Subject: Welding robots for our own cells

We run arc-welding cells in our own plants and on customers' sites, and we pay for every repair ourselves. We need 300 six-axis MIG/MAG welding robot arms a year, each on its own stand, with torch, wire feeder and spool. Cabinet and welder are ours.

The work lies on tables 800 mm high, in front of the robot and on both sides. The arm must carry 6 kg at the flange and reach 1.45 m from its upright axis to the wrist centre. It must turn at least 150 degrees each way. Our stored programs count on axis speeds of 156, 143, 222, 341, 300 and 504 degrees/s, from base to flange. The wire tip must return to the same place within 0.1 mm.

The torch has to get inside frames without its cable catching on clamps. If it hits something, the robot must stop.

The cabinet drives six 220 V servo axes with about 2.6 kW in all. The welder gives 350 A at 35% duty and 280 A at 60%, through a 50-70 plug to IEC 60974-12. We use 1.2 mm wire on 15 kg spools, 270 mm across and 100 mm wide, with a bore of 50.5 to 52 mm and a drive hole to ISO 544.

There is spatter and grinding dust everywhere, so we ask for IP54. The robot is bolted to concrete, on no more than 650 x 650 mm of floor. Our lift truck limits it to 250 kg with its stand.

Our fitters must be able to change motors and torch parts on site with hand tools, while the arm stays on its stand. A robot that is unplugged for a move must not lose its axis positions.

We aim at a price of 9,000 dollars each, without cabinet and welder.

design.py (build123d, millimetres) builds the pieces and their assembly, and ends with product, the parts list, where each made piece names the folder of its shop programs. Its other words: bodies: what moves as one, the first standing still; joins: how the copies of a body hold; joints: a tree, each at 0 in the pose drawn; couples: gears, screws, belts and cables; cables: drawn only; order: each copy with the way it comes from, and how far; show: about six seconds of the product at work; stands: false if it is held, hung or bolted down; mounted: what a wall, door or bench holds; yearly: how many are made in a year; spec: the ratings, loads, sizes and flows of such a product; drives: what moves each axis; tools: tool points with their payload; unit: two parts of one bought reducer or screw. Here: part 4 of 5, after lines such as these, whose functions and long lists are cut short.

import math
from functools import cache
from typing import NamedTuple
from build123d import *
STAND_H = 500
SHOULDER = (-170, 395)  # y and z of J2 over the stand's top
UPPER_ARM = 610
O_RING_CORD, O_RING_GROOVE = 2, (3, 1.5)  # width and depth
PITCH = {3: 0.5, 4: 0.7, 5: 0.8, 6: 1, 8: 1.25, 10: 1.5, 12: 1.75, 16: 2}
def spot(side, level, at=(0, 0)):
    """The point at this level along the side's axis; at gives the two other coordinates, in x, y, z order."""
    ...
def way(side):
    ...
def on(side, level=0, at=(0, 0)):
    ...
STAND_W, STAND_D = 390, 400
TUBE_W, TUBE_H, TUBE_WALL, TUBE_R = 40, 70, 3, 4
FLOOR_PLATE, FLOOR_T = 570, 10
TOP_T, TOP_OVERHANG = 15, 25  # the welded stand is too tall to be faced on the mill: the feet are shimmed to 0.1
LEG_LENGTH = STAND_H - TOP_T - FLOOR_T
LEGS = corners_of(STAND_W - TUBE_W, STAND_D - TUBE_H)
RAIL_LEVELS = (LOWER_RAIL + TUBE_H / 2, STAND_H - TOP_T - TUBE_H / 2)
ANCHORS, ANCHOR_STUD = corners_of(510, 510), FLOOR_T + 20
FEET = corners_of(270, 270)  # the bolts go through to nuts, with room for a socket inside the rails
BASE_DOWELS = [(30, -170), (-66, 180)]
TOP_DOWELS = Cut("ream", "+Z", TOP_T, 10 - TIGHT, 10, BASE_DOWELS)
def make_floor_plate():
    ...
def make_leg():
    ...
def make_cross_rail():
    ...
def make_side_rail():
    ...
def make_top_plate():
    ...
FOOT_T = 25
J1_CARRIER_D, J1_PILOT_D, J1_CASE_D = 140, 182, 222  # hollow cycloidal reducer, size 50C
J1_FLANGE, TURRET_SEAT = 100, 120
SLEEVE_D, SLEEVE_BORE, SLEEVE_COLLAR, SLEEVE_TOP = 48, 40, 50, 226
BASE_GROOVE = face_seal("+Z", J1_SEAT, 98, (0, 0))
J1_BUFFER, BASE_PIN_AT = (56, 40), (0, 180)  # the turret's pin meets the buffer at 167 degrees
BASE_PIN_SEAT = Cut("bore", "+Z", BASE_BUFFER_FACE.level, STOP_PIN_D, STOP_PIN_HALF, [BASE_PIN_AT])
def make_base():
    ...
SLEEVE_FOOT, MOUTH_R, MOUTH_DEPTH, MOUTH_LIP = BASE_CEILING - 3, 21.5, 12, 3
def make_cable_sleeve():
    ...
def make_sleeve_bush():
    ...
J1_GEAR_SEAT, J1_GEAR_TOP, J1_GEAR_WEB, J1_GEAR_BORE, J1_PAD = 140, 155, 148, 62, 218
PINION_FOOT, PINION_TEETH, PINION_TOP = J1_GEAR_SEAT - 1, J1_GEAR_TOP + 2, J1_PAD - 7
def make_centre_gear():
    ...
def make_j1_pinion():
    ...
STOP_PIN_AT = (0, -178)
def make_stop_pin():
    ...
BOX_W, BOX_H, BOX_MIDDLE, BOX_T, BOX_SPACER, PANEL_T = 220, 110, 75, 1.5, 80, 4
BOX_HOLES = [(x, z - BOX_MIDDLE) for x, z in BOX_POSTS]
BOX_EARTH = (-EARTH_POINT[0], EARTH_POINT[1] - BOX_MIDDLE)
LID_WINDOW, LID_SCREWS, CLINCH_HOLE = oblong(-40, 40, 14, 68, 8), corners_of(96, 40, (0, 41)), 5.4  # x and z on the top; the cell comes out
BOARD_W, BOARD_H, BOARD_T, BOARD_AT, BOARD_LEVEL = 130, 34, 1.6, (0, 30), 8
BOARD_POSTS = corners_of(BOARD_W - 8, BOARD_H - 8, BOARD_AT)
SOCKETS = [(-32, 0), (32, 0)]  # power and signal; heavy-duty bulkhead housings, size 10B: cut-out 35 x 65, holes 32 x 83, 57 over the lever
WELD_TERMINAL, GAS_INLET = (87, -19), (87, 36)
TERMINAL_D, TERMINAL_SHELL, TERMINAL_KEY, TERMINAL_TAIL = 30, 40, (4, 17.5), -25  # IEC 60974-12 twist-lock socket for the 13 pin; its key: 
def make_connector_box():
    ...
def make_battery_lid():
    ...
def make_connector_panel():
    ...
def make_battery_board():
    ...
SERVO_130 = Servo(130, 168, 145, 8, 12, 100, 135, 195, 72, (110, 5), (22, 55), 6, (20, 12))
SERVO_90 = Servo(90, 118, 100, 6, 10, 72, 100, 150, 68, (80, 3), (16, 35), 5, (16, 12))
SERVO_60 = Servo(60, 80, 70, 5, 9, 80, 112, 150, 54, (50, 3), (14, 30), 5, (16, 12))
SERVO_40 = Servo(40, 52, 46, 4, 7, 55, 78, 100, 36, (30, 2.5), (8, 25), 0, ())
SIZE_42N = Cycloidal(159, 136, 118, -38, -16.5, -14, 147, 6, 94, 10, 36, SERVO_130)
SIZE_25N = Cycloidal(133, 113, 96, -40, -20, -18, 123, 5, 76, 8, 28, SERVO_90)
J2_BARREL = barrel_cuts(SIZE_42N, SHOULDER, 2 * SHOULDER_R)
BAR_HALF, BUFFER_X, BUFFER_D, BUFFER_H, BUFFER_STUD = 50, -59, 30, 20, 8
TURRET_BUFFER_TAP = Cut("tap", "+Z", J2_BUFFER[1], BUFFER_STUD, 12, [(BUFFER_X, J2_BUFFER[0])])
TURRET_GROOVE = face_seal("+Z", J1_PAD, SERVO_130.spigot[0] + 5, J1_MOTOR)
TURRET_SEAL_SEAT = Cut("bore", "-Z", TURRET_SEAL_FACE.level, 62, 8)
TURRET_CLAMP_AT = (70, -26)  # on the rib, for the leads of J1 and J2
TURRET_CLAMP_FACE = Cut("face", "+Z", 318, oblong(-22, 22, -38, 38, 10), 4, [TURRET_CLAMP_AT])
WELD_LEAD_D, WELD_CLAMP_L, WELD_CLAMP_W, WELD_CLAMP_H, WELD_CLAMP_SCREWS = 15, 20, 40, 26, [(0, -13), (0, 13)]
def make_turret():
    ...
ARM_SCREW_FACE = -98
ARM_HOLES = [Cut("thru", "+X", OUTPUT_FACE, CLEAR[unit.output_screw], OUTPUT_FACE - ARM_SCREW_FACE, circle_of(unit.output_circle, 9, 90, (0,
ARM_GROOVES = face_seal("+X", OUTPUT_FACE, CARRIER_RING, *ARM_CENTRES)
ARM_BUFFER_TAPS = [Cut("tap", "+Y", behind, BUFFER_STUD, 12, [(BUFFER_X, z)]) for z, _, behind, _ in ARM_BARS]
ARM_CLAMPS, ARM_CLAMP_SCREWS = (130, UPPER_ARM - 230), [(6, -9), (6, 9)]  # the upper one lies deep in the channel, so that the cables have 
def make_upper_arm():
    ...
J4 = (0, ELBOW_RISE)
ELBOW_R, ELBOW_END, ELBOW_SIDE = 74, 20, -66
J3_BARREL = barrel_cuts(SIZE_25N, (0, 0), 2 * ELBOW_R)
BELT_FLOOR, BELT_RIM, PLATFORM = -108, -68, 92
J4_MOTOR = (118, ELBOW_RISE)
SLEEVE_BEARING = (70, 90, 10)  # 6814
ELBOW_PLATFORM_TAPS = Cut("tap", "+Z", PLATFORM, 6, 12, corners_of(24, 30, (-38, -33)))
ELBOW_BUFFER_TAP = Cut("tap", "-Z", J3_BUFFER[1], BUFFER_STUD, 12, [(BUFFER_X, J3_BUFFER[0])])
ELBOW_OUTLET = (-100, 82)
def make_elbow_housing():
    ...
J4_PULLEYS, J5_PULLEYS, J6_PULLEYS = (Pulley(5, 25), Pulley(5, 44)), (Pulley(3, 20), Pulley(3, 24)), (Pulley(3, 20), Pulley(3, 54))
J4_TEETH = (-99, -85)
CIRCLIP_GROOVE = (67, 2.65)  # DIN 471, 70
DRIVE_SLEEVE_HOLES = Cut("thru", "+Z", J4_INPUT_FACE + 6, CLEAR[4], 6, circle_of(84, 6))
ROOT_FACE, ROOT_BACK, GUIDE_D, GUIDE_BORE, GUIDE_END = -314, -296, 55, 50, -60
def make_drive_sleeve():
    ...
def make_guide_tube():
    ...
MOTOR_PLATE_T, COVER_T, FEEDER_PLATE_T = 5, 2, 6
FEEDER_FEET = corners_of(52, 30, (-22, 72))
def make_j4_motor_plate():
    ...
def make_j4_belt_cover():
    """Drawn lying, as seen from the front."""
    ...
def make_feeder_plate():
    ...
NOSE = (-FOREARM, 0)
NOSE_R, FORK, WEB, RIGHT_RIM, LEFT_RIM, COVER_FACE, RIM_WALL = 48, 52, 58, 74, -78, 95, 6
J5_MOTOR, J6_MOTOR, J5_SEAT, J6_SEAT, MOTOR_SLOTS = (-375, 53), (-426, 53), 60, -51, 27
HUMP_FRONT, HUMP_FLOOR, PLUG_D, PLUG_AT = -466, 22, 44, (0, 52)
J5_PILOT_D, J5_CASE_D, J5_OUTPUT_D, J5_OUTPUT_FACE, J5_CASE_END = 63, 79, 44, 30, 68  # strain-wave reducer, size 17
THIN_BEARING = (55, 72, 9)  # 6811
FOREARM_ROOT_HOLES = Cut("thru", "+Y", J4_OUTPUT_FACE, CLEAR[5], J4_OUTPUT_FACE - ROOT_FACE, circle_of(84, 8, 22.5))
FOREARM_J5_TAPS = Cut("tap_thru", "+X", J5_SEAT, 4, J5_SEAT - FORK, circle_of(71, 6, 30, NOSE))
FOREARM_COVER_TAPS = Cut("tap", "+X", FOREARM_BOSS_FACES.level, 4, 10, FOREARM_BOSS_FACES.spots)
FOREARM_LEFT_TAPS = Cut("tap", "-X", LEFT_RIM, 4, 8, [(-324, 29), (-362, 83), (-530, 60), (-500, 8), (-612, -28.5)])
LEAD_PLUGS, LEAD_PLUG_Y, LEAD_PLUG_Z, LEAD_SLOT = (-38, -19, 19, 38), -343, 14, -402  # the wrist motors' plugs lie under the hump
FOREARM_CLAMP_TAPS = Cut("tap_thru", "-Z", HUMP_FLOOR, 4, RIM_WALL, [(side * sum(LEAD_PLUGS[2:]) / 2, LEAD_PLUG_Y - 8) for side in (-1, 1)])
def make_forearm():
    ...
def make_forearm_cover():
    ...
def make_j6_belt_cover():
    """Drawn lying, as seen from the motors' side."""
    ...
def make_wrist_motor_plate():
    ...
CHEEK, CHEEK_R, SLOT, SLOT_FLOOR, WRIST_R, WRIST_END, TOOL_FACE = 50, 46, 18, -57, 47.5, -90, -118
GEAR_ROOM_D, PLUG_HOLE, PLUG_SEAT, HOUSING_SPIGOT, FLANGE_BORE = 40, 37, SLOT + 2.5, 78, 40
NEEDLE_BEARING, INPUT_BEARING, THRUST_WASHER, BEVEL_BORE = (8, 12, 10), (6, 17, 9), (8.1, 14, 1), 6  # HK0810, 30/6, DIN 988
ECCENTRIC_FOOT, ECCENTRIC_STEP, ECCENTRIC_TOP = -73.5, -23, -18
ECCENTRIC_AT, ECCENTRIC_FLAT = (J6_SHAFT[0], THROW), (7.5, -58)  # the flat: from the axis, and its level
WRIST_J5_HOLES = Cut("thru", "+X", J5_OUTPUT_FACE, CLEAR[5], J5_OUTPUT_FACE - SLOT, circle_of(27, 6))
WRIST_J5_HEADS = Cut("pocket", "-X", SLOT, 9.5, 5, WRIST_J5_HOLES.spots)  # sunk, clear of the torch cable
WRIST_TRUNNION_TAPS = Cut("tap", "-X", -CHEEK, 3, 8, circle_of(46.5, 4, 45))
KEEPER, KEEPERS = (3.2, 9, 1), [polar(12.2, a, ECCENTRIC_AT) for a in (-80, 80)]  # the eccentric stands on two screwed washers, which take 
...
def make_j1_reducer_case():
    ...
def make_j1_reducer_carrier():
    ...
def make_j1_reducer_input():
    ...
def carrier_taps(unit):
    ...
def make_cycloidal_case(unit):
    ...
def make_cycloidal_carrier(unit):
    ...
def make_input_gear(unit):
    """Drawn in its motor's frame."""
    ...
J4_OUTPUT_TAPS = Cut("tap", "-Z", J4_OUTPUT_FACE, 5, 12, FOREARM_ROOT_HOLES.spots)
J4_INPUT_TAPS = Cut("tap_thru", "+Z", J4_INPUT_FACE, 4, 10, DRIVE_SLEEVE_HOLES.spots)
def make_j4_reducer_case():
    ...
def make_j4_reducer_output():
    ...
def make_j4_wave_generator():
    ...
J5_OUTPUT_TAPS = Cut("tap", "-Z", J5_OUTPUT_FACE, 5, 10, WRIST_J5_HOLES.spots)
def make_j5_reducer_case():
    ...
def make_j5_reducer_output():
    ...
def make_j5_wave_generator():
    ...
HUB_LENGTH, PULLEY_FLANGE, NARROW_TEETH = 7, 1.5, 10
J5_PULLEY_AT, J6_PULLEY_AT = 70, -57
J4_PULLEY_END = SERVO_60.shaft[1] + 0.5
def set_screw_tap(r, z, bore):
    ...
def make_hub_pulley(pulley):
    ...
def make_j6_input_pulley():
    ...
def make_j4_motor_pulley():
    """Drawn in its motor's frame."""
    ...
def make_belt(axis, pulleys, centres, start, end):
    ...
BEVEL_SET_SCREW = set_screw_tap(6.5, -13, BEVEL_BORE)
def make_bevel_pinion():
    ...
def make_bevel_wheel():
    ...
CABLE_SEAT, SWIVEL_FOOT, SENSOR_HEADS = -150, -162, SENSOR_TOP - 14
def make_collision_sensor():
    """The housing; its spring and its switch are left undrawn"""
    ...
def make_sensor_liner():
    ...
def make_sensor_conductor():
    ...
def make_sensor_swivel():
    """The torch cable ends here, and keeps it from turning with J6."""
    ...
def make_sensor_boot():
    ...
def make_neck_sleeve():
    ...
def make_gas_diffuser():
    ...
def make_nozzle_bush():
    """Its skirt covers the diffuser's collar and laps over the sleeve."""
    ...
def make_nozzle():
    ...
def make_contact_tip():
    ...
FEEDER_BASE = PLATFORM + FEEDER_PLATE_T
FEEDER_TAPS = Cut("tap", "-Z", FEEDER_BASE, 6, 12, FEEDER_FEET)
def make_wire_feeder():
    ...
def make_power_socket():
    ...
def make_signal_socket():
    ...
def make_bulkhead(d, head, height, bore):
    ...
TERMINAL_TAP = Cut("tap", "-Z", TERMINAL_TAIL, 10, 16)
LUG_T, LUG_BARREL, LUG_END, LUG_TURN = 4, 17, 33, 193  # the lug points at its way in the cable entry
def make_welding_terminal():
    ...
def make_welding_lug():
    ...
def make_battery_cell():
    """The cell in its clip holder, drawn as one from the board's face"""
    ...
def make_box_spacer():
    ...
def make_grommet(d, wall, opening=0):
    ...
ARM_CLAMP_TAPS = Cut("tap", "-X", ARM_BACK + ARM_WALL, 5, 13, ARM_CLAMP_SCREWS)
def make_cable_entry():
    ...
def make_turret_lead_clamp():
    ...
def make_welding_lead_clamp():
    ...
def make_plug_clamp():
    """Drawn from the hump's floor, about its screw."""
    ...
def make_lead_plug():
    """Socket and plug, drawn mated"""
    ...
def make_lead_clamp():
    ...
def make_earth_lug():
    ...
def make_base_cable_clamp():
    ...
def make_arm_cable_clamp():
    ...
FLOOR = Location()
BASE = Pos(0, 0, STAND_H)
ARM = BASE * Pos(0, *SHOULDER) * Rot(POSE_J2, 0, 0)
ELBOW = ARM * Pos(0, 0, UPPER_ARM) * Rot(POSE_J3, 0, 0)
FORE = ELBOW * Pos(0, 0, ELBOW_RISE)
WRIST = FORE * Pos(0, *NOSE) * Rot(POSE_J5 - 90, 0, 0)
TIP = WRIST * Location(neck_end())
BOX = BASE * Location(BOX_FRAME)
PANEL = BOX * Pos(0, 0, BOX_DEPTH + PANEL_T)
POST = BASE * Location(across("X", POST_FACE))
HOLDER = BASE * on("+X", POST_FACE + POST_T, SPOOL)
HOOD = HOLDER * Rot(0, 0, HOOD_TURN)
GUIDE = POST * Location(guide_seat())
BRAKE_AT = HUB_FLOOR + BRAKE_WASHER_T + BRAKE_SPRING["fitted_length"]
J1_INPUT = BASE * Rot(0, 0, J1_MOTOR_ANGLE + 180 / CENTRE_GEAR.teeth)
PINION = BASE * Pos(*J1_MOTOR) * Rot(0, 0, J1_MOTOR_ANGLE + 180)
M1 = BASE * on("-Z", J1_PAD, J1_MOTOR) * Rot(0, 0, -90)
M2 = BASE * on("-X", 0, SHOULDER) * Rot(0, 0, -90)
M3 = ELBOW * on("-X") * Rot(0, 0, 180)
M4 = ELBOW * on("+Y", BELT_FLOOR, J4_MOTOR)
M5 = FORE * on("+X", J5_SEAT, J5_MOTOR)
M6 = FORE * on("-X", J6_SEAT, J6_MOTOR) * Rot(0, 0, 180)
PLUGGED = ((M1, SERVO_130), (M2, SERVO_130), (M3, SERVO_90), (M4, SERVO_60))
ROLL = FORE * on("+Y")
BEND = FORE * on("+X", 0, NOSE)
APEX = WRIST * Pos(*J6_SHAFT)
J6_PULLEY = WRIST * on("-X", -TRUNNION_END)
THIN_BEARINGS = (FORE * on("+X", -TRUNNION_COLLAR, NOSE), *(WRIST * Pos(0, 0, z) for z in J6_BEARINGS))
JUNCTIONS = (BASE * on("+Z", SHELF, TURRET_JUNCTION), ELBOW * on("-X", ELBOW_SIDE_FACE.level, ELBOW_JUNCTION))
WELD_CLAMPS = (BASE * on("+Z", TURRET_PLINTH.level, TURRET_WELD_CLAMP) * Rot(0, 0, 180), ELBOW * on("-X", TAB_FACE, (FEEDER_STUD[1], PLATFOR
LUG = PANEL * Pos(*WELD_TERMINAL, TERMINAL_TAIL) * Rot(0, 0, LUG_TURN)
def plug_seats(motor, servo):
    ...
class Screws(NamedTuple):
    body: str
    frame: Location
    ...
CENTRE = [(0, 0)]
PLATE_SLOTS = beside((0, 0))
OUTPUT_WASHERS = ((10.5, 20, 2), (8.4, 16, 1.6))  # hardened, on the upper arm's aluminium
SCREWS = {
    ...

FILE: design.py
    "Feeder plate screw": Screws("elbow", ELBOW, "+Z", FEEDER_BASE, ELBOW_PLATFORM_TAPS.spots, 6, 16),
    "Feeder screw": Screws("elbow", ELBOW, "-Z", PLATFORM, FEEDER_FEET, 6, 16),
    "Elbow welding clamp screw": Screws("elbow", WELD_CLAMPS[1], "+Z", WELD_CLAMP_H, WELD_CLAMP_SCREWS, 5, 35),
    "Drive sleeve screw": Screws("j4 input", ROLL, "+Z", DRIVE_SLEEVE_HOLES.level, DRIVE_SLEEVE_HOLES.spots, 4, 12),
    "J4 pulley screw, thread lock": Screws("j4 motor", M4, "+Z", J4_PULLEY_END + 2, CENTRE, 5, 12),
    "J4 output screw": Screws("forearm", FORE, "-Y", ROOT_FACE, FOREARM_ROOT_HOLES.spots, 5, 25),
    "Plug clamp screw": Screws("forearm", FORE, "-Z", LEAD_PLUG_Z - 7, FOREARM_CLAMP_TAPS.spots, 4, 20),
    "J5 case screw": Screws("forearm", FORE, "+X", J5_CASE_END, FOREARM_J5_TAPS.spots, 4, 16),
    "J5 motor screw": Screws("forearm", M5, "-Z", -SERVO_40.flange, servo_holes(SERVO_40).spots, 4, 12),
    "J6 motor screw": Screws("forearm", M6, "-Z", -SERVO_40.flange, servo_holes(SERVO_40).spots, 4, 12),
    "J5 plate screw": Screws("forearm", M5, "+Z", MOTOR_PLATE_T, PLATE_SLOTS, 4, 12, "ISO7380"),
    "J6 plate screw": Screws("forearm", M6, "+Z", MOTOR_PLATE_T, PLATE_SLOTS, 4, 12, "ISO7380"),
    "Forearm cover screw": Screws("forearm", FORE, "+X", COVER_FACE, FOREARM_COVER_TAPS.spots, 4, 10, "ISO7380"),
    "J6 cover screw": Screws("forearm", FORE, "-X", LEFT_RIM - COVER_T, FOREARM_LEFT_TAPS.spots, 4, 8, "ISO7380"),
    "J5 motor set screw": Screws("j5 motor", M5, "+X", 7.5, [(0, J5_PULLEY_AT - J5_SEAT + HUB_LENGTH / 2)], 3, 4, "ISO4026"),
    "J6 motor set screw": Screws("j6 motor", M6, "+X", 7.5, [(0, J6_SEAT - J6_PULLEY_AT + HUB_LENGTH / 2)], 3, 4, "ISO4026"),
    "J5 input set screw": Screws("j5 input", BEND, "+X", 7.5, [(0, J5_PULLEY_AT + HUB_LENGTH / 2)], 3, 4, "ISO4026"),
    "J6 input set screw": Screws("j6 input", J6_PULLEY, "+X", 8.5, [(0, 6.5)], 3, 6, "ISO4026"),
    "Bevel set screw": Screws("j6 pinion", APEX, "-X", -6.5, BEVEL_SET_SCREW.spots, 3, 4, "ISO4026"),
    "J5 output screw": Screws("wrist", WRIST, "-X", WRIST_J5_HEADS.below(WRIST_J5_HEADS.depth), WRIST_J5_HOLES.spots, 5, 16),
    "Eccentric set screw": Screws("wrist", WRIST, "-X", ECCENTRIC_AT[0] - ECCENTRIC_FLAT[0] - 6, WRIST_SETTING_TAPS.spots, 3, 6, "ISO4026"),
    "Keeper screw": Screws("wrist", WRIST, "-Z", ECCENTRIC_FOOT - KEEPER[2], KEEPERS, 3, 8),
    "J6 grease plug": Screws("wrist", WRIST, "-X", -CHEEK, WRIST_GREASE_TAP.spots, 4, 5, "ISO4026"),
    "Trunnion screw": Screws("wrist", WRIST, "-X", -TRUNNION_HEADS.below(TRUNNION_HEADS.depth), WRIST_TRUNNION_TAPS.spots, 3, 16),
    "Housing screw": Screws("wrist", WRIST, "-Z", HOUSING_HEADS.below(HOUSING_HEADS.depth), WRIST_HOUSING_TAPS.spots, 4, 25),
    "Ring gear screw": Screws("flange", WRIST, "+Z", RING_GEAR_HEADS.below(RING_GEAR_HEADS.depth), RING_GEAR_HEADS.spots, 3, 12),
    "Insulator screw": Screws("flange", WRIST, "-Z", INSULATOR_HEADS.below(INSULATOR_HEADS.depth - 0.8), TOOL_TAPS.spots, 4, 12),
    "Sensor screw": Screws("flange", WRIST, "-Z", SENSOR_HEADS, INSULATOR_TAPS.spots, 4, 20),
    "Nut lock screw": Screws("flange", WRIST, "+X", BUSH_RIM + 5, NUT_LOCK_TAP.spots, 4, 5),
}


def screws(name):
    s = SCREWS[name]
    return [s.frame * on(s.side, s.level, at) * make_screw(s.standard, s.d, s.length) for at in s.spots]

if __name__ == "__main__":
    assembly = Compound(children=[
        FLOOR * make_floor_plate(),  # Floor plate-1
        *[Pos(x, y, FLOOR_T + LEG_LENGTH / 2) * make_leg() for x, y in LEGS],  # Leg
        *[Pos(0, s * (STAND_D - TUBE_W) / 2, z) * on("+X") * make_cross_rail() for z in RAIL_LEVELS for s in (-1, 1)],  # Cross rail
        *[Pos(s * (STAND_W - TUBE_W) / 2, 0, z) * on("-Y") * make_side_rail() for z in RAIL_LEVELS for s in (-1, 1)],  # Side rail
        Pos(0, 0, STAND_H - TOP_T) * make_top_plate(),  # Top plate-1
        *[Pos(x, y) * make_dowel(12, ANCHOR_STUD) for x, y in ANCHORS],  # Anchor stud
        *[Pos(x, y, FLOOR_T) * make_ring(13, 24, 2.5) for x, y in ANCHORS],  # Anchor washer
        *[Pos(x, y, FLOOR_T + 2.5) * make_nut(12, 18, 10.8) for x, y in ANCHORS],  # Anchor nut
        *[BASE * Pos(x, y, -TOP_DOWELS.depth) * make_dowel(10, 24) for x, y in BASE_DOWELS],  # Base dowel

        BASE * make_base(),  # Base-1
        *[BASE * Pos(x, y, FOOT_T) * make_ring(17, 30, 3) for x, y in FEET],  # Base washer
        *[BASE * on("-Z", -TOP_T, at) * make_ring(17, 30, 3) for at in FEET],  # Base nut washer
        *[BASE * on("-Z", -TOP_T - 3, at) * make_nut(16, 24, 14.8) for at in FEET],  # Base nut
        BASE * make_cable_sleeve(),  # Cable sleeve-1
        *[BASE * on(side, level) * make_sleeve_bush() for side, level in (("-Z", SLEEVE_FOOT), ("+Z", SLEEVE_TOP))],  # Sleeve bush
        BASE * on("-Z", BASE_PIN_SEAT.level, BASE_PIN_AT) * make_stop_pin(),  # Stop pin-2
        BASE * on("+Z", BASE_PIN_SEAT.level, BASE_PIN_AT) * make_j1_buffer(),  # J1 buffer-1
        BASE * face_ring(BASE_GROOVE),  # Sump O-ring-1
        BASE * make_base_cable_clamp(),  # Base cable clamp-1
        BOX * make_connector_box(),  # Connector box-1
        BOX * make_cable_entry(),  # Cable entry-1
        *[BOX * Pos(x, y, BOX_T) * make_box_spacer() for x, y in BOX_HOLES],  # Box spacer
        BOX * Pos(*BOX_EARTH, BOX_T) * make_earth_lug(),  # Earth lug-1
        BOX * Pos(*BOX_EARTH, BOX_T + 1) * make_ring(5.3, 10, 1),  # Earth lock washer-1
        *[BOX * Pos(x, y) * make_ring(3, 4.2, BOARD_LEVEL) for x, y in BOARD_POSTS],  # Board standoff
        BOX * Pos(*BOARD_AT, BOARD_LEVEL) * make_battery_board(),  # Battery board-1
        BOX * Pos(*BOARD_AT, BOARD_LEVEL + BOARD_T) * make_battery_cell(),  # Battery cell-1
        *[BOX * on("-Y", BOX_H / 2 - BOX_T, at) * make_clinch_nut() for at in LID_SCREWS],  # Lid nut
        BOX * on("-Y", BOX_H / 2 + BOX_T) * make_battery_lid(),  # Battery lid-1
        PANEL * Pos(0, 0, -PANEL_T) * make_connector_panel(),  # Connector panel-1
        PANEL * Pos(*SOCKETS[0]) * make_power_socket(),  # Power socket-1
        PANEL * Pos(*SOCKETS[1]) * make_signal_socket(),  # Signal socket-1
        PANEL * Pos(*WELD_TERMINAL) * make_welding_terminal(),  # Welding terminal-1
        PANEL * on("-Z", -PANEL_T, WELD_TERMINAL) * Rot(0, 0, 30) * make_nut(TERMINAL_D, 36, 8),  # Terminal nut-1
        LUG * make_welding_lug(),  # Welding lug-1
        LUG * on("-Z", -LUG_T) * make_ring(10.5, 20, 2),  # Lug washer-1
        PANEL * Pos(*GAS_INLET) * make_bulkhead(12, 18, 20, 6),  # Gas inlet-1
        PANEL * on("-Z", -PANEL_T, GAS_INLET) * make_nut(12, 15, 5),  # Gas inlet nut-1

        BASE * make_j1_reducer_carrier(),  # J1 reducer carrier-1
        BASE * make_j1_reducer_case(),  # J1 reducer case-1
        J1_INPUT * make_j1_reducer_input(),  # J1 reducer input-1
        BASE * Pos(0, 0, J1_O_RING) * pilot_ring(J1_PILOT_D),  # J1 O-ring-1
        J1_INPUT * make_centre_gear(),  # Centre gear-1
        PINION * make_j1_pinion(),  # J1 pinion-1
        PINION * Pos(0, 0, PINION_FOOT - 3) * make_ring(6.6, 30, 3),  # J1 end washer-1
        BASE * make_turret(),  # Turret-1
        BASE * on("+Z", TURRET_SEAT, STOP_PIN_AT) * make_stop_pin(),  # Stop pin-1
        BASE * Pos(0, 0, TURRET_SEAL_SEAT.level) * make_lip_seal(),  # J1 lip seal-1
        *[BASE * face_ring(groove) for groove in (TURRET_GROOVE, J2_BARREL["motor seal"])],  # Large motor O-ring
        M1 * make_servo_stator(SERVO_130),  # J1 motor stator-1
        PINION * on("-Z", J1_PAD) * make_servo_rotor(SERVO_130),  # J1 motor rotor-1
        M1 * make_servo_brake(SERVO_130),  # J1 brake-1
        M1 * make_servo_encoder(SERVO_130),  # J1 encoder-1
        *[plug_seats(motor, SERVO_130)[0] * make_plug(SERVO_130.sockets[0]) for motor in (M1, M2)],  # Large plug
        *[plug_seats(motor, servo)[0] * make_plug(servo.sockets[0]) for motor, servo in PLUGGED[2:]],  # Medium plug
        *[plug_seats(motor, servo)[1] * make_plug(servo.sockets[1]) for motor, servo in PLUGGED],  # Small plug
        JUNCTIONS[0] * make_turret_harness_cover(),  # Turret harness cover-1
        BASE * Pos(*TURRET_CLAMP_AT, TURRET_CLAMP_FACE.level) * make_turret_lead_clamp(),  # Turret lead clamp-1
        *[place * make_welding_lead_clamp() for place in WELD_CLAMPS],  # Welding lead clamp

        BASE * on("+X", 0, SHOULDER) * make_cycloidal_case(SIZE_42N),  # J2 reducer case-1
        ARM * on("+X") * make_cycloidal_carrier(SIZE_42N),  # J2 reducer carrier-1
        M2 * make_input_gear(SIZE_42N),  # J2 reducer input-1
        BASE * on("+X", SIZE_42N.seat + 8, SHOULDER) * pilot_ring(SIZE_42N.pilot_d),  # J2 O-ring-1
        M2 * make_servo_stator(SERVO_130),  # J2 motor stator-1
        M2 * make_servo_rotor(SERVO_130),  # J2 motor rotor-1
        M2 * make_servo_brake(SERVO_130),  # J2 brake-1
        M2 * make_servo_encoder(SERVO_130),  # J2 encoder-1
        ARM * make_upper_arm(),  # Upper arm-1
        ARM * face_ring(ARM_GROOVES),  # Carrier O-ring-1
        ARM * face_ring(ARM_GROOVES, 1),  # Carrier O-ring-2
        *[ARM * on("-X", ARM_SCREW_FACE, at) * make_ring(*OUTPUT_WASHERS[0]) for at in ARM_HOLES[0].spots],  # J2 output washer
        *[ARM * on("-X", ARM_SCREW_FACE, at) * make_ring(*OUTPUT_WASHERS[1]) for at in ARM_HOLES[1].spots],  # J3 output washer
        *[frame * on(tap.side, tap.level, tap.spots[0]) * make_buffer() for frame, tap in zip((ARM, ARM, BASE, ELBOW), (*ARM_BUFFER_TAPS, TURRET_BUFFER_TAP, ELBOW_BUFFER_TAP))],  # Arm buffer
        *[ARM * Pos(0, 0, z) * make_arm_cable_clamp() for z in ARM_CLAMPS],  # Arm cable clamp

        ELBOW * make_elbow_housing(),  # Elbow housing-1
        ELBOW * on("+X", ELBOW_END - 1, ELBOW_OUTLET) * make_grommet(40, 9, 32),  # Outlet grommet-1
        JUNCTIONS[1] * make_elbow_harness_cover(),  # Elbow harness cover-1
        ELBOW * make_lead_clamp(),  # Lead clamp-1
        ELBOW * on("+X") * make_cycloidal_case(SIZE_25N),  # J3 reducer case-1
        ARM * on("+X", 0, (0, UPPER_ARM)) * make_cycloidal_carrier(SIZE_25N),  # J3 reducer carrier-1
        M3 * make_input_gear(SIZE_25N),  # J3 reducer input-1
        ELBOW * on("+X", SIZE_25N.seat + 8) * pilot_ring(SIZE_25N.pilot_d),  # J3 O-ring-1
        ELBOW * face_ring(J3_BARREL["motor seal"]),  # Medium motor O-ring-1
        M3 * make_servo_stator(SERVO_90),  # J3 motor stator-1
        M3 * make_servo_rotor(SERVO_90),  # J3 motor rotor-1
        M3 * make_servo_brake(SERVO_90),  # J3 brake-1
        M3 * make_servo_encoder(SERVO_90),  # J3 encoder-1

        ROLL * make_j4_reducer_case(),  # J4 reducer case-1
        ROLL * make_j4_reducer_output(),  # J4 reducer output-1
        ROLL * make_j4_wave_generator(),  # J4 wave generator-1
        ROLL * make_drive_sleeve(),  # Drive sleeve-1
        ROLL * Pos(0, 0, BELT_FLOOR - SLEEVE_BEARING[2]) * make_inner_ring(SLEEVE_BEARING),  # Sleeve bearing inner-1
        ROLL * Pos(0, 0, BELT_FLOOR - SLEEVE_BEARING[2]) * make_outer_ring(SLEEVE_BEARING),  # Sleeve bearing outer-1
        ROLL * Pos(0, 0, BELT_FLOOR) * make_circlip(CIRCLIP_GROOVE[0], 78, 2.5),  # Sleeve circlip-1
        M4 * make_j4_motor_plate(),  # J4 motor plate-1
        M4 * make_servo_stator(SERVO_60),  # J4 motor stator-1
        M4 * make_servo_rotor(SERVO_60),  # J4 motor rotor-1
        M4 * make_servo_brake(SERVO_60),  # J4 brake-1
        M4 * make_servo_encoder(SERVO_60),  # J4 encoder-1
        M4 * make_j4_motor_pulley(),  # J4 motor pulley-1
        M4 * Pos(0, 0, J4_PULLEY_END) * make_ring(5.5, 20, 2),  # J4 end washer-1
        ELBOW * make_belt("Y", J4_PULLEYS, (J4_MOTOR, J4), J4_TEETH[0] + 1, J4_TEETH[1] - 1),  # J4 belt-1
        ELBOW * on("-Y", BELT_RIM + COVER_T) * make_j4_belt_cover(),  # J4 belt cover-1
        ELBOW * Pos(0, 0, PLATFORM) * make_feeder_plate(),  # Feeder plate-1
        ELBOW * make_wire_feeder(),  # Wire feeder-1

        FORE * make_forearm(),  # Forearm-1
        ROLL * make_guide_tube(),  # Guide tube-1
        FORE * on("-Y", HUMP_FRONT, PLUG_AT) * make_grommet(PLUG_D, RIM_WALL),  # Blanking plug-1
        *[FORE * Pos(x, y, HUMP_FLOOR) * make_plug_clamp() for x, y in FOREARM_CLAMP_TAPS.spots],  # Plug clamp
        *[FORE * on("-Y", LEAD_PLUG_Y, (x, LEAD_PLUG_Z)) * make_lead_plug() for x in LEAD_PLUGS[1:3]],  # Wrist power plug
        *[FORE * on("-Y", LEAD_PLUG_Y, (x, LEAD_PLUG_Z)) * make_lead_plug() for x in LEAD_PLUGS[::3]],  # Wrist encoder plug
        *[motor * make_wrist_motor_plate() for motor in (M5, M6)],  # Wrist motor plate
        M5 * make_servo_stator(SERVO_40),  # J5 motor stator-1
        M5 * make_servo_rotor(SERVO_40),  # J5 motor rotor-1
        M5 * make_servo_brake(SERVO_40),  # J5 brake-1
        M5 * make_servo_encoder(SERVO_40),  # J5 encoder-1
        M6 * make_servo_stator(SERVO_40),  # J6 motor stator-1
        M6 * make_servo_rotor(SERVO_40),  # J6 motor rotor-1
        M6 * make_servo_brake(SERVO_40),  # J6 brake-1
        M6 * make_servo_encoder(SERVO_40),  # J6 encoder-1
        M5 * Pos(0, 0, J5_PULLEY_AT - J5_SEAT) * make_hub_pulley(J5_PULLEYS[0]),  # J5 motor pulley-1
        BEND * Pos(0, 0, J5_PULLEY_AT) * make_hub_pulley(J5_PULLEYS[1]),  # J5 input pulley-1
        FORE * make_belt("X", J5_PULLEYS, (J5_MOTOR, NOSE), J5_PULLEY_AT + 9, J5_PULLEY_AT + 18),  # J5 belt-1
        M6 * Pos(0, 0, J6_SEAT - J6_PULLEY_AT) * make_hub_pulley(J6_PULLEYS[0]),  # J6 motor pulley-1
        J6_PULLEY * make_j6_input_pulley(),  # J6 input pulley-1
        FORE * make_belt("X", J6_PULLEYS, (J6_MOTOR, NOSE), J6_PULLEY_AT - 18, J6_PULLEY_AT - 9),  # J6 belt-1
        FORE * make_forearm_cover(),  # Forearm cover-1
        FORE * on("+X", LEFT_RIM - COVER_T) * make_j6_belt_cover(),  # J6 belt cover-1
        BEND * make_j5_reducer_case(),  # J5 reducer case-1
        WRIST * on("+X") * make_j5_reducer_output(),  # J5 reducer output-1
        BEND * make_j5_wave_generator(),  # J5 wave generator-1

        WRIST * make_wrist_housing(),  # Wrist housing-1
        WRIST * on("-X") * make_trunnion(),  # Trunnion-1
        WRIST * on("-X") * make_cheek_plug(),  # Cheek plug-1
        *[place * make_inner_ring(THIN_BEARING) for place in THIN_BEARINGS],  # Thin bearing inner
        *[place * make_outer_ring(THIN_BEARING) for place in THIN_BEARINGS],  # Thin bearing outer
        WRIST * on("+X", -INPUT_SEAT) * make_inner_ring(INPUT_BEARING),  # Input bearing inner-1
        WRIST * on("+X", -INPUT_SEAT) * make_outer_ring(INPUT_BEARING),  # Input bearing outer-1
        APEX * Rot(0, 90, 0) * make_bevel_pinion(),  # Bevel pinion-1
        APEX * Rot(0, 0, 180) * make_bevel_wheel(),  # Bevel wheel-1
        APEX * make_j6_pinion_shaft(),  # J6 pinion shaft-1
        WRIST * on("+X", -INPUT_MOUTH) * make_ring(*BEVEL_SHIM),  # Bevel shim-1
        WRIST * Pos(*ECCENTRIC_AT) * make_eccentric_sleeve(),  # Eccentric sleeve-1
        *[WRIST * on("-Z", ECCENTRIC_FOOT, at) * make_ring(*KEEPER) for at in KEEPERS],  # Keeper washer
        *[APEX * Pos(0, 0, z) * make_ring(*NEEDLE_BEARING) for z in NEEDLE_LEVELS],  # Needle bearing
        *[APEX * Pos(0, 0, z) * make_ring(*THRUST_WASHER) for z in (ECCENTRIC_FOOT - THRUST_WASHER[2], ECCENTRIC_TOP)],  # Thrust washer
        WRIST * make_cable_bush(),  # Cable bush-1
        WRIST * Pos(0, 0, BUSH_SEAL) * make_o_ring(FLANGE_BORE - 2 * O_RING_CORD),  # J6 O-ring-1
        WRIST * Pos(0, 0, SHIM_AT) * make_ring(55.2, 59, SHIM_T),  # Preload shim-1
        WRIST * make_ring_gear(),  # Ring gear-1
        WRIST * make_bearing_housing(),  # Bearing housing-1
        WRIST * make_tool_flange(),  # Tool flange-1

        *[WRIST * on("-Z", hole.below(hole.depth), hole.spots[0]) * make_dowel(4, 10) for hole in (TOOL_DOWEL, SENSOR_DOWEL)],  # Tool dowel
        WRIST * make_insulator(),  # Insulator-1
        *[WRIST * on("-Z", INSULATOR_HEADS.below(INSULATOR_HEADS.depth), at) * make_ring(4.3, 9, 0.8) for at in TOOL_TAPS.spots],  # Insulator washer
        *[WRIST * Pos(x, y, SENSOR_TOP) * make_ring(4, 6, 6) for x, y in INSULATOR_TAPS.spots],  # Insulator insert
        WRIST * make_collision_sensor(),  # Collision sensor-1
        WRIST * make_sensor_liner(),  # Sensor liner-1
        WRIST * make_sensor_conductor(),  # Sensor conductor-1
        WRIST * make_sensor_swivel(),  # Sensor swivel-1
        WRIST * make_sensor_boot(),  # Sensor boot-1
        WRIST * make_neck_collar(),  # Neck collar-1
        WRIST * Pos(*NECK_DOWEL.spots[0], NECK_DOWEL.below(NECK_DOWEL.depth)) * make_dowel(2, 8),  # Neck dowel-1
        WRIST * make_nut_bush(),  # Nut bush-1
        WRIST * make_hand_nut(),  # Hand nut-1
        WRIST * make_torch_neck(),  # Torch neck-1
        WRIST * make_neck_sleeve(),  # Neck sleeve-1
        WRIST * make_neck_jacket(),  # Neck jacket-1
        WRIST * make_neck_ferrule(),  # Neck ferrule-1
        TIP * make_gas_diffuser(),  # Gas diffuser-1
        TIP * make_contact_tip(),  # Contact tip-1
        TIP * make_nozzle_bush(),  # Nozzle bush-1
        TIP * make_nozzle(),  # Nozzle-1

        POST * make_spool_post(),  # Spool post-1
        HOOD * make_axle_spacer(),  # Axle spacer-1
        HOOD * make_spool_hood(),  # Spool hood-1
        HOLDER * make_spool_axle(),  # Spool axle-1
        HOLDER * Pos(0, 0, HUB_START - 1) * make_ring(21, 44, 1),  # Friction washer-1
        HOLDER * make_spool_hub(),  # Spool hub-1
        HOLDER * Pos(*HUB_PIN_HOLE.spots[0], HUB_START) * make_dowel(8, 18),  # Spool drive pin-1
        HOLDER * Pos(0, 0, HUB_FLOOR) * make_ring(20.1, 28, BRAKE_WASHER_T),  # Brake washer-1
        HOLDER * Pos(0, 0, HUB_FLOOR + BRAKE_WASHER_T) * make_brake_spring(),  # Brake spring-1
        HOLDER * Pos(0, 0, BRAKE_AT) * make_ring(10.5, 30, 2.5),  # Spool end washer-1
        HOLDER * Pos(0, 0, BRAKE_AT + 2.5) * make_lock_nut(),  # Brake nut-1
        HOLDER * make_spool_nut(),  # Spool nut-1
        *[GUIDE * on(side, level) * make_guide_bush() for side, level in (("+Z", 0), ("-Z", -POST_T))],  # Guide bush
        GUIDE * Pos(0, 0, GUIDE_BUSH_T) * make_wire_guide(),  # Wire guide-1
        GUIDE * on("-Z", -POST_T - GUIDE_BUSH_T) * make_nut(10, 16, 5),  # Guide nut-1

        *screws("Base bolt"),  # Base bolt
        *screws("J1 carrier screw"),  # J1 carrier screw
        *screws("Base clamp screw"),  # Base clamp screw
        *screws("Earth screw"),  # Earth screw
        *screws("Board screw"),  # Board screw
        *screws("Socket screw"),  # Socket screw
        *screws("Panel screw"),  # Panel screw
        *screws("Lid screw"),  # Lid screw
        *screws("Centre gear screw"),  # Centre gear screw
        *screws("J1 pinion screw"),  # J1 pinion screw
        *screws("J1 case screw"),  # J1 case screw
        *screws("J1 motor screw"),  # J1 motor screw
        *screws("J1 grease plug"),  # J1 grease plug
        *screws("J2 case screw"),  # J2 case screw
        *screws("J2 motor screw"),  # J2 motor screw
        *screws("J2 grease plug"),  # J2 grease plug
        *screws("Turret junction screw"),  # Turret junction screw
        *screws("Post screw, thread lock"),  # Post screw, thread lock
        *screws("Axle screw"),  # Axle screw
        *screws("Hood screw"),  # Hood screw
        *screws("Turret clamp screw"),  # Turret clamp screw
        *screws("J2 gear screw"),  # J2 gear screw
        *screws("J2 output screw"),  # J2 output screw
        *screws("J3 output screw"),  # J3 output screw
        *screws("Arm clamp screw"),  # Arm clamp screw
        *screws("Grease outlet plug"),  # Grease outlet plug
        *screws("J3 case screw"),  # J3 case screw
        *screws("J3 motor screw"),  # J3 motor screw
        *screws("J3 grease plug"),  # J3 grease plug
        *screws("J3 gear screw"),  # J3 gear screw
        *screws("J4 case screw"),  # J4 case screw
        *screws("J4 plate screw"),  # J4 plate screw
        *screws("J4 motor screw"),  # J4 motor screw
        *screws("J4 cover screw"),  # J4 cover screw
        *screws("Belt case plug"),  # Belt case plug
        *screws("Elbow junction screw"),  # Elbow junction screw
        *screws("Lead clamp screw"),  # Lead clamp screw
        *screws("Feeder plate screw"),  # Feeder plate screw
        *screws("Feeder screw"),  # Feeder screw
        *screws("Drive sleeve screw"),  # Drive sleeve screw
        *screws("J4 pulley screw, thread lock"),  # J4 pulley screw, thread lock
        *screws("J4 output screw"),  # J4 output screw
        *screws("Plug clamp screw"),  # Plug clamp screw
        *screws("J5 case screw"),  # J5 case screw
        *screws("J5 motor screw"),  # J5 motor screw
        *screws("J6 motor screw"),  # J6 motor screw
        *screws("J5 plate screw"),  # J5 plate screw
        *screws("J6 plate screw"),  # J6 plate screw
        *screws("Forearm cover screw"),  # Forearm cover screw
        *screws("J6 cover screw"),  # J6 cover screw
        *screws("J5 motor set screw"),  # J5 motor set screw
        *screws("J6 motor set screw"),  # J6 motor set screw
        *screws("J5 input set screw"),  # J5 input set screw
        *screws("J6 input set screw"),  # J6 input set screw
        *screws("Bevel set screw"),  # Bevel set screw
        *screws("J5 output screw"),  # J5 output screw
        *screws("Eccentric set screw"),  # Eccentric set screw
        *screws("J6 grease plug"),  # J6 grease plug
        *screws("Trunnion screw"),  # Trunnion screw
        *screws("Housing screw"),  # Housing screw
        *screws("Ring gear screw"),  # Ring gear screw
        *screws("Insulator screw"),  # Insulator screw
        *screws("Sensor screw"),  # Sensor screw
        *screws("Nut lock screw"),  # Nut lock screw
        *screws("Keeper screw"),  # Keeper screw
        *screws("J1 grease outlet plug"),  # J1 grease outlet plug
        *screws("Lug screw"),  # Lug screw
        *screws("Turret welding clamp screw"),  # Turret welding clamp screw
        *screws("Elbow welding clamp screw"),  # Elbow welding clamp screw
    ])


# ================================================================ product
COPIES = {"Leg": 4, "Cross rail": 4, "Side rail": 4, "Anchor stud": 4, "Anchor washer": 4, "Anchor nut": 4, "Base dowel": 2, "Base washer": 4, "Box spacer": 4, "Board standoff": 4,
          "Large plug": 2, "Medium plug": 2, "Small plug": 4, "Arm buffer": 4, "Arm cable clamp": 2, "Wrist motor plate": 2, "Lid nut": 4, "Large motor O-ring": 2, "J2 output washer": 9, "J3 output washer": 9,
          "Plug clamp": 2, "Wrist power plug": 2, "Wrist encoder plug": 2, "Needle bearing": 2, "Thrust washer": 2, "Tool dowel": 2, "Insulator washer": 6, "Insulator insert": 4, "Guide bush": 2,
          "Base nut washer": 4, "Base nut": 4, "Keeper washer": 2,
          **{name: len(s.spots) for name, s in SCREWS.items()}}


def each(*names):
    """All copies of the pieces named; a name with its number is one copy."""
    return [copy for name in names for copy in ([name] if name.rpartition("-")[2].isdigit() else [f"{name}-{k + 1}" for k in range(COPIES.get(name, 1))])]


def point(frame, *at):
    return [round(v, 3) for v in (frame * Pos(*at)).position]


def toward(frame, direction):
    along = way(direction) if isinstance(direction, str) else Vector(direction).normalized()
    return [round(v, 6) for v in (frame * Pos(along)).position - frame.position]


def thread(male, d, pitch, start, end):
    ends = [(0, 0, v) if isinstance(v, (int, float)) else v for v in (start, end)]
    return {"male": male, "d": d, "pitch": pitch, "from": list(ends[0]), "to": list(ends[1])}


def taps(cut):
    return [thread(False, cut.size, PITCH[cut.size], spot(cut.side, cut.level, at), spot(cut.side, cut.below(cut.depth), at)) for at in cut.spots]


def made(name, material, finish, *threads):
    return {name: {"folder": name.lower().replace(" ", "_"), "material": material, "finish": finish, **({"threads": list(threads)} if threads else {})}}


def bought(name, what, finish=None, material=None, grams=None, threads=None, **more):
    words = {"bought": what, "finish": finish, "material": material, "grams": grams, "threads": threads, **more}
    return {name: {key: value for key, value in words.items() if value}}

def motor_pieces(joint, servo, rating, grams):
    what = f"{joint} AC servo motor, {servo.frame} frame, {rating}, 17-bit multi-turn absolute encoder, 220 V"
    power, signal = [[thread(True, d, 1, (0, y, z), (0, y + 8, z))] for d, (y, z) in zip(servo.sockets, servo_sockets(servo))] or (None, None)
    return {**bought(f"{joint} motor stator", what, BLACK, "aluminium", round(0.52 * grams)),
            **bought(f"{joint} motor rotor", what, "steel", "steel", round(0.22 * grams), taps(end_tap(servo)) if servo.key else None),
            **bought(f"{joint} brake", what, BLACK, "aluminium", round(0.21 * grams), power),
            **bought(f"{joint} encoder", what, BLACK, "aluminium", round(0.05 * grams), signal)}


def bearing_pieces(name, what, grams=None):
    return {**bought(f"{name} inner", what, "steel", "bearing steel", grams and round(0.4 * grams)), **bought(f"{name} outer", what, "steel", "bearing steel", grams and round(0.6 * grams))}


ORANGE, BLACK, BLACKENED = "#f2641e paint", "#1e201f paint", "blackened steel"
IRON, CAST_AL, BAR_AL, SHEET_AL, MILD, C45, GEAR_STEEL, BRASS, ACETAL = ("ductile iron", "aluminium A356", "aluminium 6061-T6", "aluminium 5052-H32", "mild steel S235", "steel C45", "case-hardening steel 16MnCr5", "brass C360", "acetal (POM)")
LAMINATE, STAINLESS = "phenolic laminate", "stainless steel 304"
J1_REDUCER = "J1 hollow cycloidal reducer size 50C, ratio 32.5, 490 N m, with angular-contact main bearings"
J2_REDUCER = "J2 cycloidal reducer size 42N, ratio 126, 412 N m, with angular-contact main bearings"
J3_REDUCER = "J3 cycloidal reducer size 25N, ratio 81, 245 N m, with angular-contact main bearings"
J4_REDUCER = "J4 large-bore strain wave reducer size 32, ratio 30, with crossed roller bearing"
J5_REDUCER = "J5 strain wave reducer size 17, ratio 50, with crossed roller bearing"
SENSOR = "hollow torch collision sensor 24 V, normally closed contact, with an insulated 500 A conductor and an endless swivel for current, gas and signal"

PIECES = {
    **made("Floor plate", MILD, "steel"), **made("Leg", MILD, BLACK), **made("Cross rail", MILD, BLACK), **made("Side rail", MILD, BLACK), **made("Top plate", MILD, BLACK),
    **made("Base", IRON, BLACK), **made("Cable sleeve", C45, BLACKENED), **made("Connector box", "steel DC01", BLACK), **made("Connector panel", "steel DC01", BLACK), **made("Battery lid", "steel DC01", BLACK), **made("Battery board", "FR4", "green"),
    **made("Centre gear", GEAR_STEEL, "steel"), **made("J1 pinion", GEAR_STEEL, "steel"), **made("Turret", IRON, ORANGE), **made("Stop pin", "alloy steel 42CrMo4", ORANGE),
    **made("Upper arm", CAST_AL, ORANGE), **made("Elbow housing", CAST_AL, ORANGE), **made("Drive sleeve", BAR_AL, "aluminium"), **made("Guide tube", BAR_AL, "aluminium"),
    **made("J4 motor plate", MILD, BLACKENED), **made("J4 belt cover", SHEET_AL, ORANGE), **made("Feeder plate", MILD, BLACK),
    **made("Forearm", CAST_AL, ORANGE), **made("Forearm cover", "ABS", "#33352f plastic"), **made("J6 belt cover", SHEET_AL, ORANGE), **made("Wrist motor plate", MILD, BLACKENED),
    **made("Wrist housing", CAST_AL, ORANGE), **made("Trunnion", C45, BLACKENED), **made("Cheek plug", BAR_AL, ORANGE), **made("Cable bush", ACETAL, "black plastic"), **made("J6 pinion shaft", GEAR_STEEL, "steel"), **made("Ring gear", GEAR_STEEL, "steel"),
    **made("Eccentric sleeve", C45, BLACKENED), **made("Bearing housing", C45, BLACKENED), **made("Tool flange", C45, BLACKENED),
    **made("Insulator", LAMINATE, "black plastic"), **made("Neck collar", BRASS, "brass"), **made("Nut bush", LAMINATE, "brown"),
    **made("Hand nut", BRASS, "nickel", thread(False, NUT_THREAD, 1.5, STUB_END - 1, BOOT_END - 1)), **made("Torch neck", "copper", "copper", thread(False, 10, 1, neck_end().origin, neck_end().offset(-NECK_TAP).origin)),
    **made("Neck jacket", STAINLESS, BLACKENED), **made("Neck ferrule", STAINLESS, BLACKENED), **made("Sleeve bush", ACETAL, "black plastic"),
    **made("Turret harness cover", "PA12", "black plastic"), **made("Elbow harness cover", "PA12", "black plastic"),
    **made("Spool post", MILD, BLACK), **made("Axle spacer", BAR_AL, BLACK), **made("Spool hood", "PC", "clear"), **made("Spool axle", C45, BLACKENED, thread(True, 10, 1.5, BRAKE_STUD[0] + 4, BRAKE_STUD[1])), **made("Brake spring", "spring steel", "steel"),
    **made("Spool hub", ACETAL, "black plastic", thread(True, HUB_THREAD, 2, HUB_END - 16, HUB_END)), **made("Spool nut", ACETAL, "black plastic", thread(False, HUB_THREAD, 2, HUB_END - 20, HUB_END)),
    **made("Wire guide", BRASS, "brass", thread(True, 10, 1.5, GUIDE_END_AT, -2)), **made("Guide bush", LAMINATE, "#b5a63a plastic"),

    **motor_pieces("J1", SERVO_130, "1.5 kW, 4.8 N m, 3000 rpm, 24 V brake 12 N m", 8200), **motor_pieces("J2", SERVO_130, "1.5 kW, 4.8 N m, 3000 rpm, 24 V brake 12 N m", 8200),
    **motor_pieces("J3", SERVO_90, "750 W, 2.4 N m, 3000 rpm, 24 V brake 4 N m", 3700), **motor_pieces("J4", SERVO_60, "400 W, 1.27 N m, 3000 rpm, 24 V brake 1.5 N m", 1700),
    **motor_pieces("J5", SERVO_40, "100 W, 0.32 N m, 3000 rpm, 24 V brake 0.35 N m", 650), **motor_pieces("J6", SERVO_40, "100 W, 0.32 N m, 3000 rpm, 24 V brake 0.35 N m", 650),
    **bought("J1 reducer case", J1_REDUCER, BLACKENED, "steel", 6600), **bought("J1 reducer carrier", J1_REDUCER, "steel", "steel", 7400, taps(J1_CARRIER_TAPS)), **bought("J1 reducer input", J1_REDUCER, "steel", "steel", 800, taps(J1_INPUT_TAPS)),
    **bought("J2 reducer case", J2_REDUCER, BLACKENED, "steel", 2200), **bought("J2 reducer carrier", J2_REDUCER, "steel", "steel", 4100, taps(carrier_taps(SIZE_42N))), **bought("J2 reducer input", J2_REDUCER, "steel", "steel", 300),
    **bought("J3 reducer case", J3_REDUCER, BLACKENED, "steel", 1400), **bought("J3 reducer carrier", J3_REDUCER, "steel", "steel", 2400, taps(carrier_taps(SIZE_25N))), **bought("J3 reducer input", J3_REDUCER, "steel", "steel", 130),
    **bought("J4 reducer case", J4_REDUCER, BLACKENED, "steel", 1500), **bought("J4 reducer output", J4_REDUCER, "steel", "steel", 900, taps(J4_OUTPUT_TAPS)), **bought("J4 wave generator", J4_REDUCER, "steel", "steel", 500, taps(J4_INPUT_TAPS)),
    **bought("J5 reducer case", J5_REDUCER, BLACKENED, "steel", 400), **bought("J5 reducer output", J5_REDUCER, "steel", "steel", 220, taps(J5_OUTPUT_TAPS)), **bought("J5 wave generator", J5_REDUCER, "steel", "steel", 60),
    **bearing_pieces("Sleeve bearing", "ball bearing 6814-2RS 70 x 90 x 10", 135), **bearing_pieces("Thin bearing", "ball bearing 6811-2RS 55 x 72 x 9", 83), **bearing_pieces("Input bearing", "double-row ball bearing 30/6-2RS 6 x 17 x 9", 10),
    **bought("Needle bearing", "drawn cup needle roller bearing HK0810 8 x 12 x 10", "steel", "bearing steel", 3),
    **bought("Thrust washer", "hardened shim ring DIN 988 8 x 14 x 1, from a graded set", "steel", "spring steel"), **bought("Bevel shim", "shim ring 6 x 9 x 0.3, from a graded set", "steel", "spring steel"),
    **bought("J4 motor pulley", "timing pulley HTD 5M, 25 teeth, bore 14 with keyway", "aluminium", "aluminium"),
    **{name: spec for name, pulley in (("J5 motor pulley", J5_PULLEYS[0]), ("J5 input pulley", J5_PULLEYS[1]), ("J6 motor pulley", J6_PULLEYS[0]))
       for spec in bought(name, f"timing pulley HTD 3M, {pulley.teeth} teeth, bore 8", "aluminium", "aluminium", threads=taps(set_screw_tap(7.5, HUB_LENGTH / 2, 8))).values()},
    **bought("J6 input pulley", "timing pulley HTD 3M, 54 teeth, bore 6 with flat", "aluminium", "aluminium", threads=taps(set_screw_tap(J6_PULLEYS[1].r, 6.5, INPUT_BEARING[0]))),
    **bought("J4 belt", "timing belt HTD 410-5M-12", "black rubber", "rubber", 20), **bought("J5 belt", "timing belt HTD 627-3M-9", "black rubber", "rubber", 14), **bought("J6 belt", "timing belt HTD 573-3M-9", "black rubber", "rubber", 13),
    # The shop cuts no bevels: this pair comes from a gear cutter, with its shaft and bore to size
    **bought("Bevel pinion", "hardened and ground bevel pinion shaft, module 1, 15 teeth", "steel", "hardened steel"), **bought("Bevel wheel", "hardened and ground bevel gear, module 1, 30 teeth, bore 6 with flat", "steel", "hardened steel", threads=taps(BEVEL_SET_SCREW)),
    **{f"{joint} O-ring": {"bought": f"ORING {d - 3}x2", "material": "rubber NBR"} for joint, d in (("J1", J1_PILOT_D), ("J2", SIZE_42N.pilot_d), ("J3", SIZE_25N.pilot_d))},
    **{f"{name} O-ring": {"bought": f"ORING {groove.size - 2 * O_RING_CORD}x2", "material": "rubber NBR"} for name, groove in (("Sump", BASE_GROOVE), ("Carrier", ARM_GROOVES), ("Large motor", TURRET_GROOVE), ("Medium motor", J3_BARREL["motor seal"]))},
    **bought("J6 O-ring", f"ORING {FLANGE_BORE - 2 * O_RING_CORD}x2", material="rubber NBR"), **bought("J1 lip seal", "rotary shaft seal 48 x 62 x 8", "black rubber", "rubber NBR", 18),
    **bought("J1 buffer", "polyurethane stop block 56 x 40 x 24, 90 Shore A, for a pin of 24", "black rubber", "rubber", 50),
    **bought("Arm buffer", "polyurethane buffer 30 x 20, 90 Shore A, with M8 stud", "black rubber", "rubber", 28, [thread(True, BUFFER_STUD, PITCH[BUFFER_STUD], 0, -10)]),
    **{f"{name} plug": {"bought": f"keyed circular {use} plug M{d}", "finish": "black plastic", "material": "PA6", "grams": 2 * d, "threads": [thread(False, d, 1, 0, 9)]}
       for name, use, d in (("Large", "servo power", SERVO_130.sockets[0]), ("Medium", "servo power", SERVO_90.sockets[0]), ("Small", "encoder", SERVO_90.sockets[1]))},
    **bought("Wrist power plug", "inline plug and socket M12, M-coded, 6 poles 8 A", "black plastic", "PA6", 14), **bought("Wrist encoder plug", "inline plug and socket M12, A-coded, 8 poles", "black plastic", "PA6", 14),
    # Pins in one and sleeves in the other, and both coded, so that neither cable fits the other's socket
    **bought("Power socket", "heavy-duty connector, bulkhead housing 10B with two levers, coded modular pin insert 250 V, 6 poles of 40 A and 25 of 10 A", "dark grey paint", "aluminium", 190),
    **bought("Signal socket", "heavy-duty connector, bulkhead housing 10B with two levers, coded 42-pole sleeve insert, 250 V 10 A", "dark grey paint", "aluminium", 180),
    **bought("Cable entry", "slit rubber cable entry plate, eight ways, IP54", "black rubber", "rubber", 22),
    **bought("Welding terminal", "insulated, keyed welding panel socket 50-70, 400 A", "black plastic", "brass", 130, [thread(True, TERMINAL_D, 1.5, -PANEL_T + 0.5, -18), *taps(TERMINAL_TAP)]),
    **bought("Terminal nut", "lock nut M30 x 1.5", "black plastic", "PA6-GF30", threads=[thread(False, TERMINAL_D, 1.5, 0, 8)]),
    **bought("Welding lug", "crimp cable lug M10, 70 mm2, with an insulating boot", "nickel", "copper", 35), **bought("Lug washer", "ISO7089 M10"),
    **bought("Base nut", "ISO4032 M16", BLACKENED), **bought("Base nut washer", "ISO7089 M16"),  # class 12 and 300 HV, as strong as their bolts
    **bought("Keeper washer", "hardened heavy washer DIN 7349 3.2 x 9 x 1", BLACKENED, "steel"),
    **bought("Gas inlet", "bulkhead push-in gas coupling 6", "nickel", "brass", 25, [thread(True, 12, 1, 0, -16)]), **bought("Gas inlet nut", "lock nut M12 x 1", "nickel", "brass", threads=[thread(False, 12, 1, 0, 5)]),
    **bought("Box spacer", f"hexagon spacer M5 x {BOX_SPACER}, male and female", "zinc steel", "steel", threads=[thread(True, 5, 0.8, 0, -10), thread(False, 5, 0.8, BOX_SPACER, BOX_SPACER - 10)]),
    # The anchors are set in the concrete, which holds them against the nut; the buried length is left off
    **bought("Anchor stud", "wedge anchor M12 x 100, drawn above the floor only", "zinc steel", "steel", threads=[thread(True, 12, 1.75, 2, ANCHOR_STUD)]),
    **bought("Board standoff", "STANDOFF M3x8"), **bought("Anchor washer", "ISO7089 M12"), **bought("Anchor nut", "ISO4032 M12"), **bought("Base washer", "ISO7089 M16"), **bought("Base dowel", "ISO2338 10x24"), **bought("Tool dowel", "ISO2338 4x10"), **bought("Guide nut", "ISO4035 M10"),
    **bought("Neck dowel", "ISO2338 2x8"), **bought("Spool drive pin", "ISO2338 8x18"), **bought("Brake nut", "ISO7040 M10"), **bought("Insulator washer", "ISO7089 M4"),
    **bought("Insulator insert", "threaded insert M4, M6 outside, 6 long", "steel", "stainless steel", threads=[thread(False, 4, PITCH[4], 0, 6), thread(True, 6, PITCH[6], 0, 6)]),
    **bought("Battery cell", "lithium cell 3.6 V 2.4 Ah, size AA, in a clip holder for boards", "black plastic", "steel", 23),
    **bought("Lid nut", "CLINCH M4"), **bought("J2 output washer", "ISO7089 M10"), **bought("J3 output washer", "ISO7089 M8"), **bought("Preload shim", "shim ring 55.2 x 59 x 0.5, from a graded set", "steel", "spring steel"),
    **bought("J1 end washer", "shaft end washer 6.6 x 30 x 3", BLACKENED, "steel"), **bought("J4 end washer", "shaft end washer 5.5 x 20 x 2", BLACKENED, "steel"), **bought("Spool end washer", "large washer 10.5 x 30 x 2.5", "zinc steel", "steel"),
    **bought("Friction washer", "fibre friction washer 21 x 44 x 1", "brown", "phenolic laminate"), **bought("Brake washer", "shim ring DIN 988 20 x 28 x 1.5", "steel", "spring steel"),
    **bought("Blanking plug", "rubber blanking grommet 44", "black rubber", "rubber"), **bought("Outlet grommet", "rubber grommet 40, opening 32", "black rubber", "rubber"), **bought("Sleeve circlip", "circlip for shafts, 70 x 2.5", BLACKENED, "spring steel", flexible=True),
    # Each block is two halves that close on the cables, drawn as one
    **bought("Base cable clamp", "split strain-relief block, eight ways", "black plastic", "PA6"), **bought("Turret lead clamp", "split strain-relief block, four ways", "black plastic", "PA6"), **bought("Welding lead clamp", "split strain-relief block, one way", "black plastic", "PA6"),
    **bought("Plug clamp", "split clip for two inline plugs", "black plastic", "PA6"), **bought("Arm cable clamp", "split strain-relief block, two ways", "black plastic", "PA6", threads=taps(ARM_CLAMP_TAPS)),
    **bought("Lead clamp", "split strain-relief block, six ways", "black plastic", "PA6"), **bought("Earth lug", "crimp ring terminal M5, 4 mm2", "nickel", "copper"), **bought("Earth lock washer", "serrated lock washer M5", "zinc steel", "steel"),
    # As sold, the feeder is insulated from its foot
    **bought("Wire feeder", "four-roll wire feeder 24 V 80 W with gas valve and torch connector", BLACK, "aluminium", 3200, taps(FEEDER_TAPS)),
    **bought("Collision sensor", SENSOR, "aluminium", "aluminium", 370, [thread(True, NUT_THREAD, 1.5, STUB_END, BOOT_END)]), **bought("Sensor liner", SENSOR, "black plastic", "PPS-GF40", 20),
    **bought("Sensor conductor", SENSOR, "brass", "brass", 130), **bought("Sensor swivel", SENSOR, "brass", "brass", 40), **bought("Sensor boot", "rubber boot for the collision sensor", "black rubber", "rubber", 20),
    **bought("Neck sleeve", "glass braid sleeving with silicone coat, bore 14, 4 kV", "#2b2019 plastic", "silicone", 5),
    **bought("Gas diffuser", "MIG tip holder with gas diffuser, M10 x 1 to M6", "brass", "brass", threads=[thread(True, 10, 1, -13, -2), thread(True, 10, 1, 5, 20), thread(False, 6, 1, 24, 32)]),
    **bought("Nozzle bush", "ceramic MIG nozzle insulator with brass threads, M10 x 1 to M14 x 1", "white", "ceramic", 6, [thread(False, 10, 1, 3, 20), thread(True, 14, 1, 5, 20)]),
    **bought("Nozzle", "MIG gas nozzle M14 x 1, mouth 11.5", "nickel", "copper", threads=[thread(False, 14, 1, 5, 22)]),
    **bought("Contact tip", "MIG contact tip M6 for 1.2 wire", "copper", "copper", threads=[thread(True, 6, 1, 25, 32)]),
    **{name: {"bought": f"{s.standard} M{s.d}x{s.length}", "finish": BLACKENED} for name, s in SCREWS.items()},
}


def motor_case(joint):
    return f"{joint} motor stator", f"{joint} brake", f"{joint} encoder"


MEMBERS = {
    "base": ["Floor plate", "Base"],
    "turret": ["Turret", "J1 reducer case", "J1 O-ring", "Stop pin-1", "J1 lip seal", "Large motor O-ring", *motor_case("J1"), *motor_case("J2"), "Large plug", "Small plug-1", "Small plug-2", "Turret harness cover", "Turret lead clamp", "Welding lead clamp-1",
               "J2 reducer case", "J2 O-ring", "Arm buffer-3", "Spool post", "Axle spacer", "Spool hood", "Spool axle", "Friction washer", "Brake washer", "Brake spring", "Spool end washer", "Brake nut", "Guide bush", "Wire guide", "Guide nut"],
    "j1 input": ["J1 reducer input", "Centre gear"],
    "j1 motor": ["J1 motor rotor", "J1 pinion", "J1 end washer"],
    "spool": ["Spool hub", "Spool drive pin", "Spool nut"],
    "j2 motor": ["J2 motor rotor", "J2 reducer input"],
    "upper arm": ["Upper arm", "J2 reducer carrier", "J3 reducer carrier", "Carrier O-ring-1", "Carrier O-ring-2", "J2 output washer", "J3 output washer", "Arm buffer-1", "Arm buffer-2", "Arm cable clamp"],
    "elbow": ["Elbow housing", "J3 reducer case", "J3 O-ring", "Medium motor O-ring", *motor_case("J3"), *motor_case("J4"), "Medium plug", "Small plug-3", "Small plug-4", "J4 reducer case", "Sleeve bearing outer", "J4 motor plate", "J4 belt", "J4 belt cover",
              "Feeder plate", "Wire feeder", "Elbow harness cover", "Outlet grommet", "Lead clamp", "Welding lead clamp-2", "Arm buffer-4"],
    "j3 motor": ["J3 motor rotor", "J3 reducer input"],
    "j4 input": ["J4 wave generator", "Drive sleeve", "Sleeve bearing inner", "Sleeve circlip"],
    "j4 motor": ["J4 motor rotor", "J4 motor pulley", "J4 end washer"],
    "forearm": ["Forearm", "J4 reducer output", "Guide tube", "Blanking plug", "Wrist motor plate", *motor_case("J5"), *motor_case("J6"), "J5 belt", "J6 belt", "Forearm cover", "J6 belt cover", "J5 reducer case", "Thin bearing outer-1",
                "Plug clamp", "Wrist power plug", "Wrist encoder plug"],
    "j5 input": ["J5 wave generator", "J5 input pulley"],
    "j5 motor": ["J5 motor rotor", "J5 motor pulley"],
    "j6 motor": ["J6 motor rotor", "J6 motor pulley"],
    "wrist": ["Wrist housing", "J5 reducer output", "Trunnion", "Cheek plug", "Cable bush", "J6 O-ring", "Thin bearing inner-1", "Input bearing outer", "Eccentric sleeve", "Keeper washer", "Needle bearing", "Thrust washer",
              "Bearing housing", "Thin bearing outer-2", "Thin bearing outer-3"],
    "j6 input": ["Bevel pinion", "Bevel shim", "J6 input pulley", "Input bearing inner"],
    "j6 pinion": ["J6 pinion shaft", "Bevel wheel"],
    "flange": ["Tool flange", "Preload shim", "Ring gear", "Thin bearing inner-2", "Thin bearing inner-3", "Tool dowel", "Insulator", "Insulator washer", "Insulator insert", "Collision sensor", "Sensor liner", "Sensor conductor", "Sensor boot",
               "Neck collar", "Neck dowel", "Nut bush", "Hand nut", "Torch neck", "Neck sleeve", "Neck jacket", "Neck ferrule", "Gas diffuser", "Contact tip", "Nozzle bush", "Nozzle"],
    "swivel": ["Sensor swivel"],
}


def hinge(name, parent, child, frame, side, at=(0, 0, 0), **more):
    return {"name": name, "type": "hinge", "on": parent, "moves": child, "at": point(frame, *at), "axis": toward(frame, side), **more}


def put(frame, side, travel, *names):
    return {"put": [copy for name in names for copy in ([name] if name[0] == "@" else each(name))], "from": toward(frame, side), "travel": travel}


def first(*names):
    return {"put": each(*names)}


def fasten(name, sunk=3):
    s = SCREWS[name]
    return put(s.frame, s.side, s.length + sunk, name)


def group(name, *steps):
    return {"group": name, "steps": list(steps)}


def motor(joint):
    return (*motor_case(joint), f"{joint} motor rotor")


def bearing(name, copy=1):
    return f"{name} inner-{copy}", f"{name} outer-{copy}"


def belt(name):
    """It is slipped over both pulleys with the motor slid in, and tensioned at the plate's slots"""
    return {"put": each(name), "in_place": "wound"}


def plugs(frame, *names):
    return put(frame, "+Y", 12, *names)


ORDER = [
    first("Floor plate"), put(FLOOR, "+Z", 20, "Leg"),
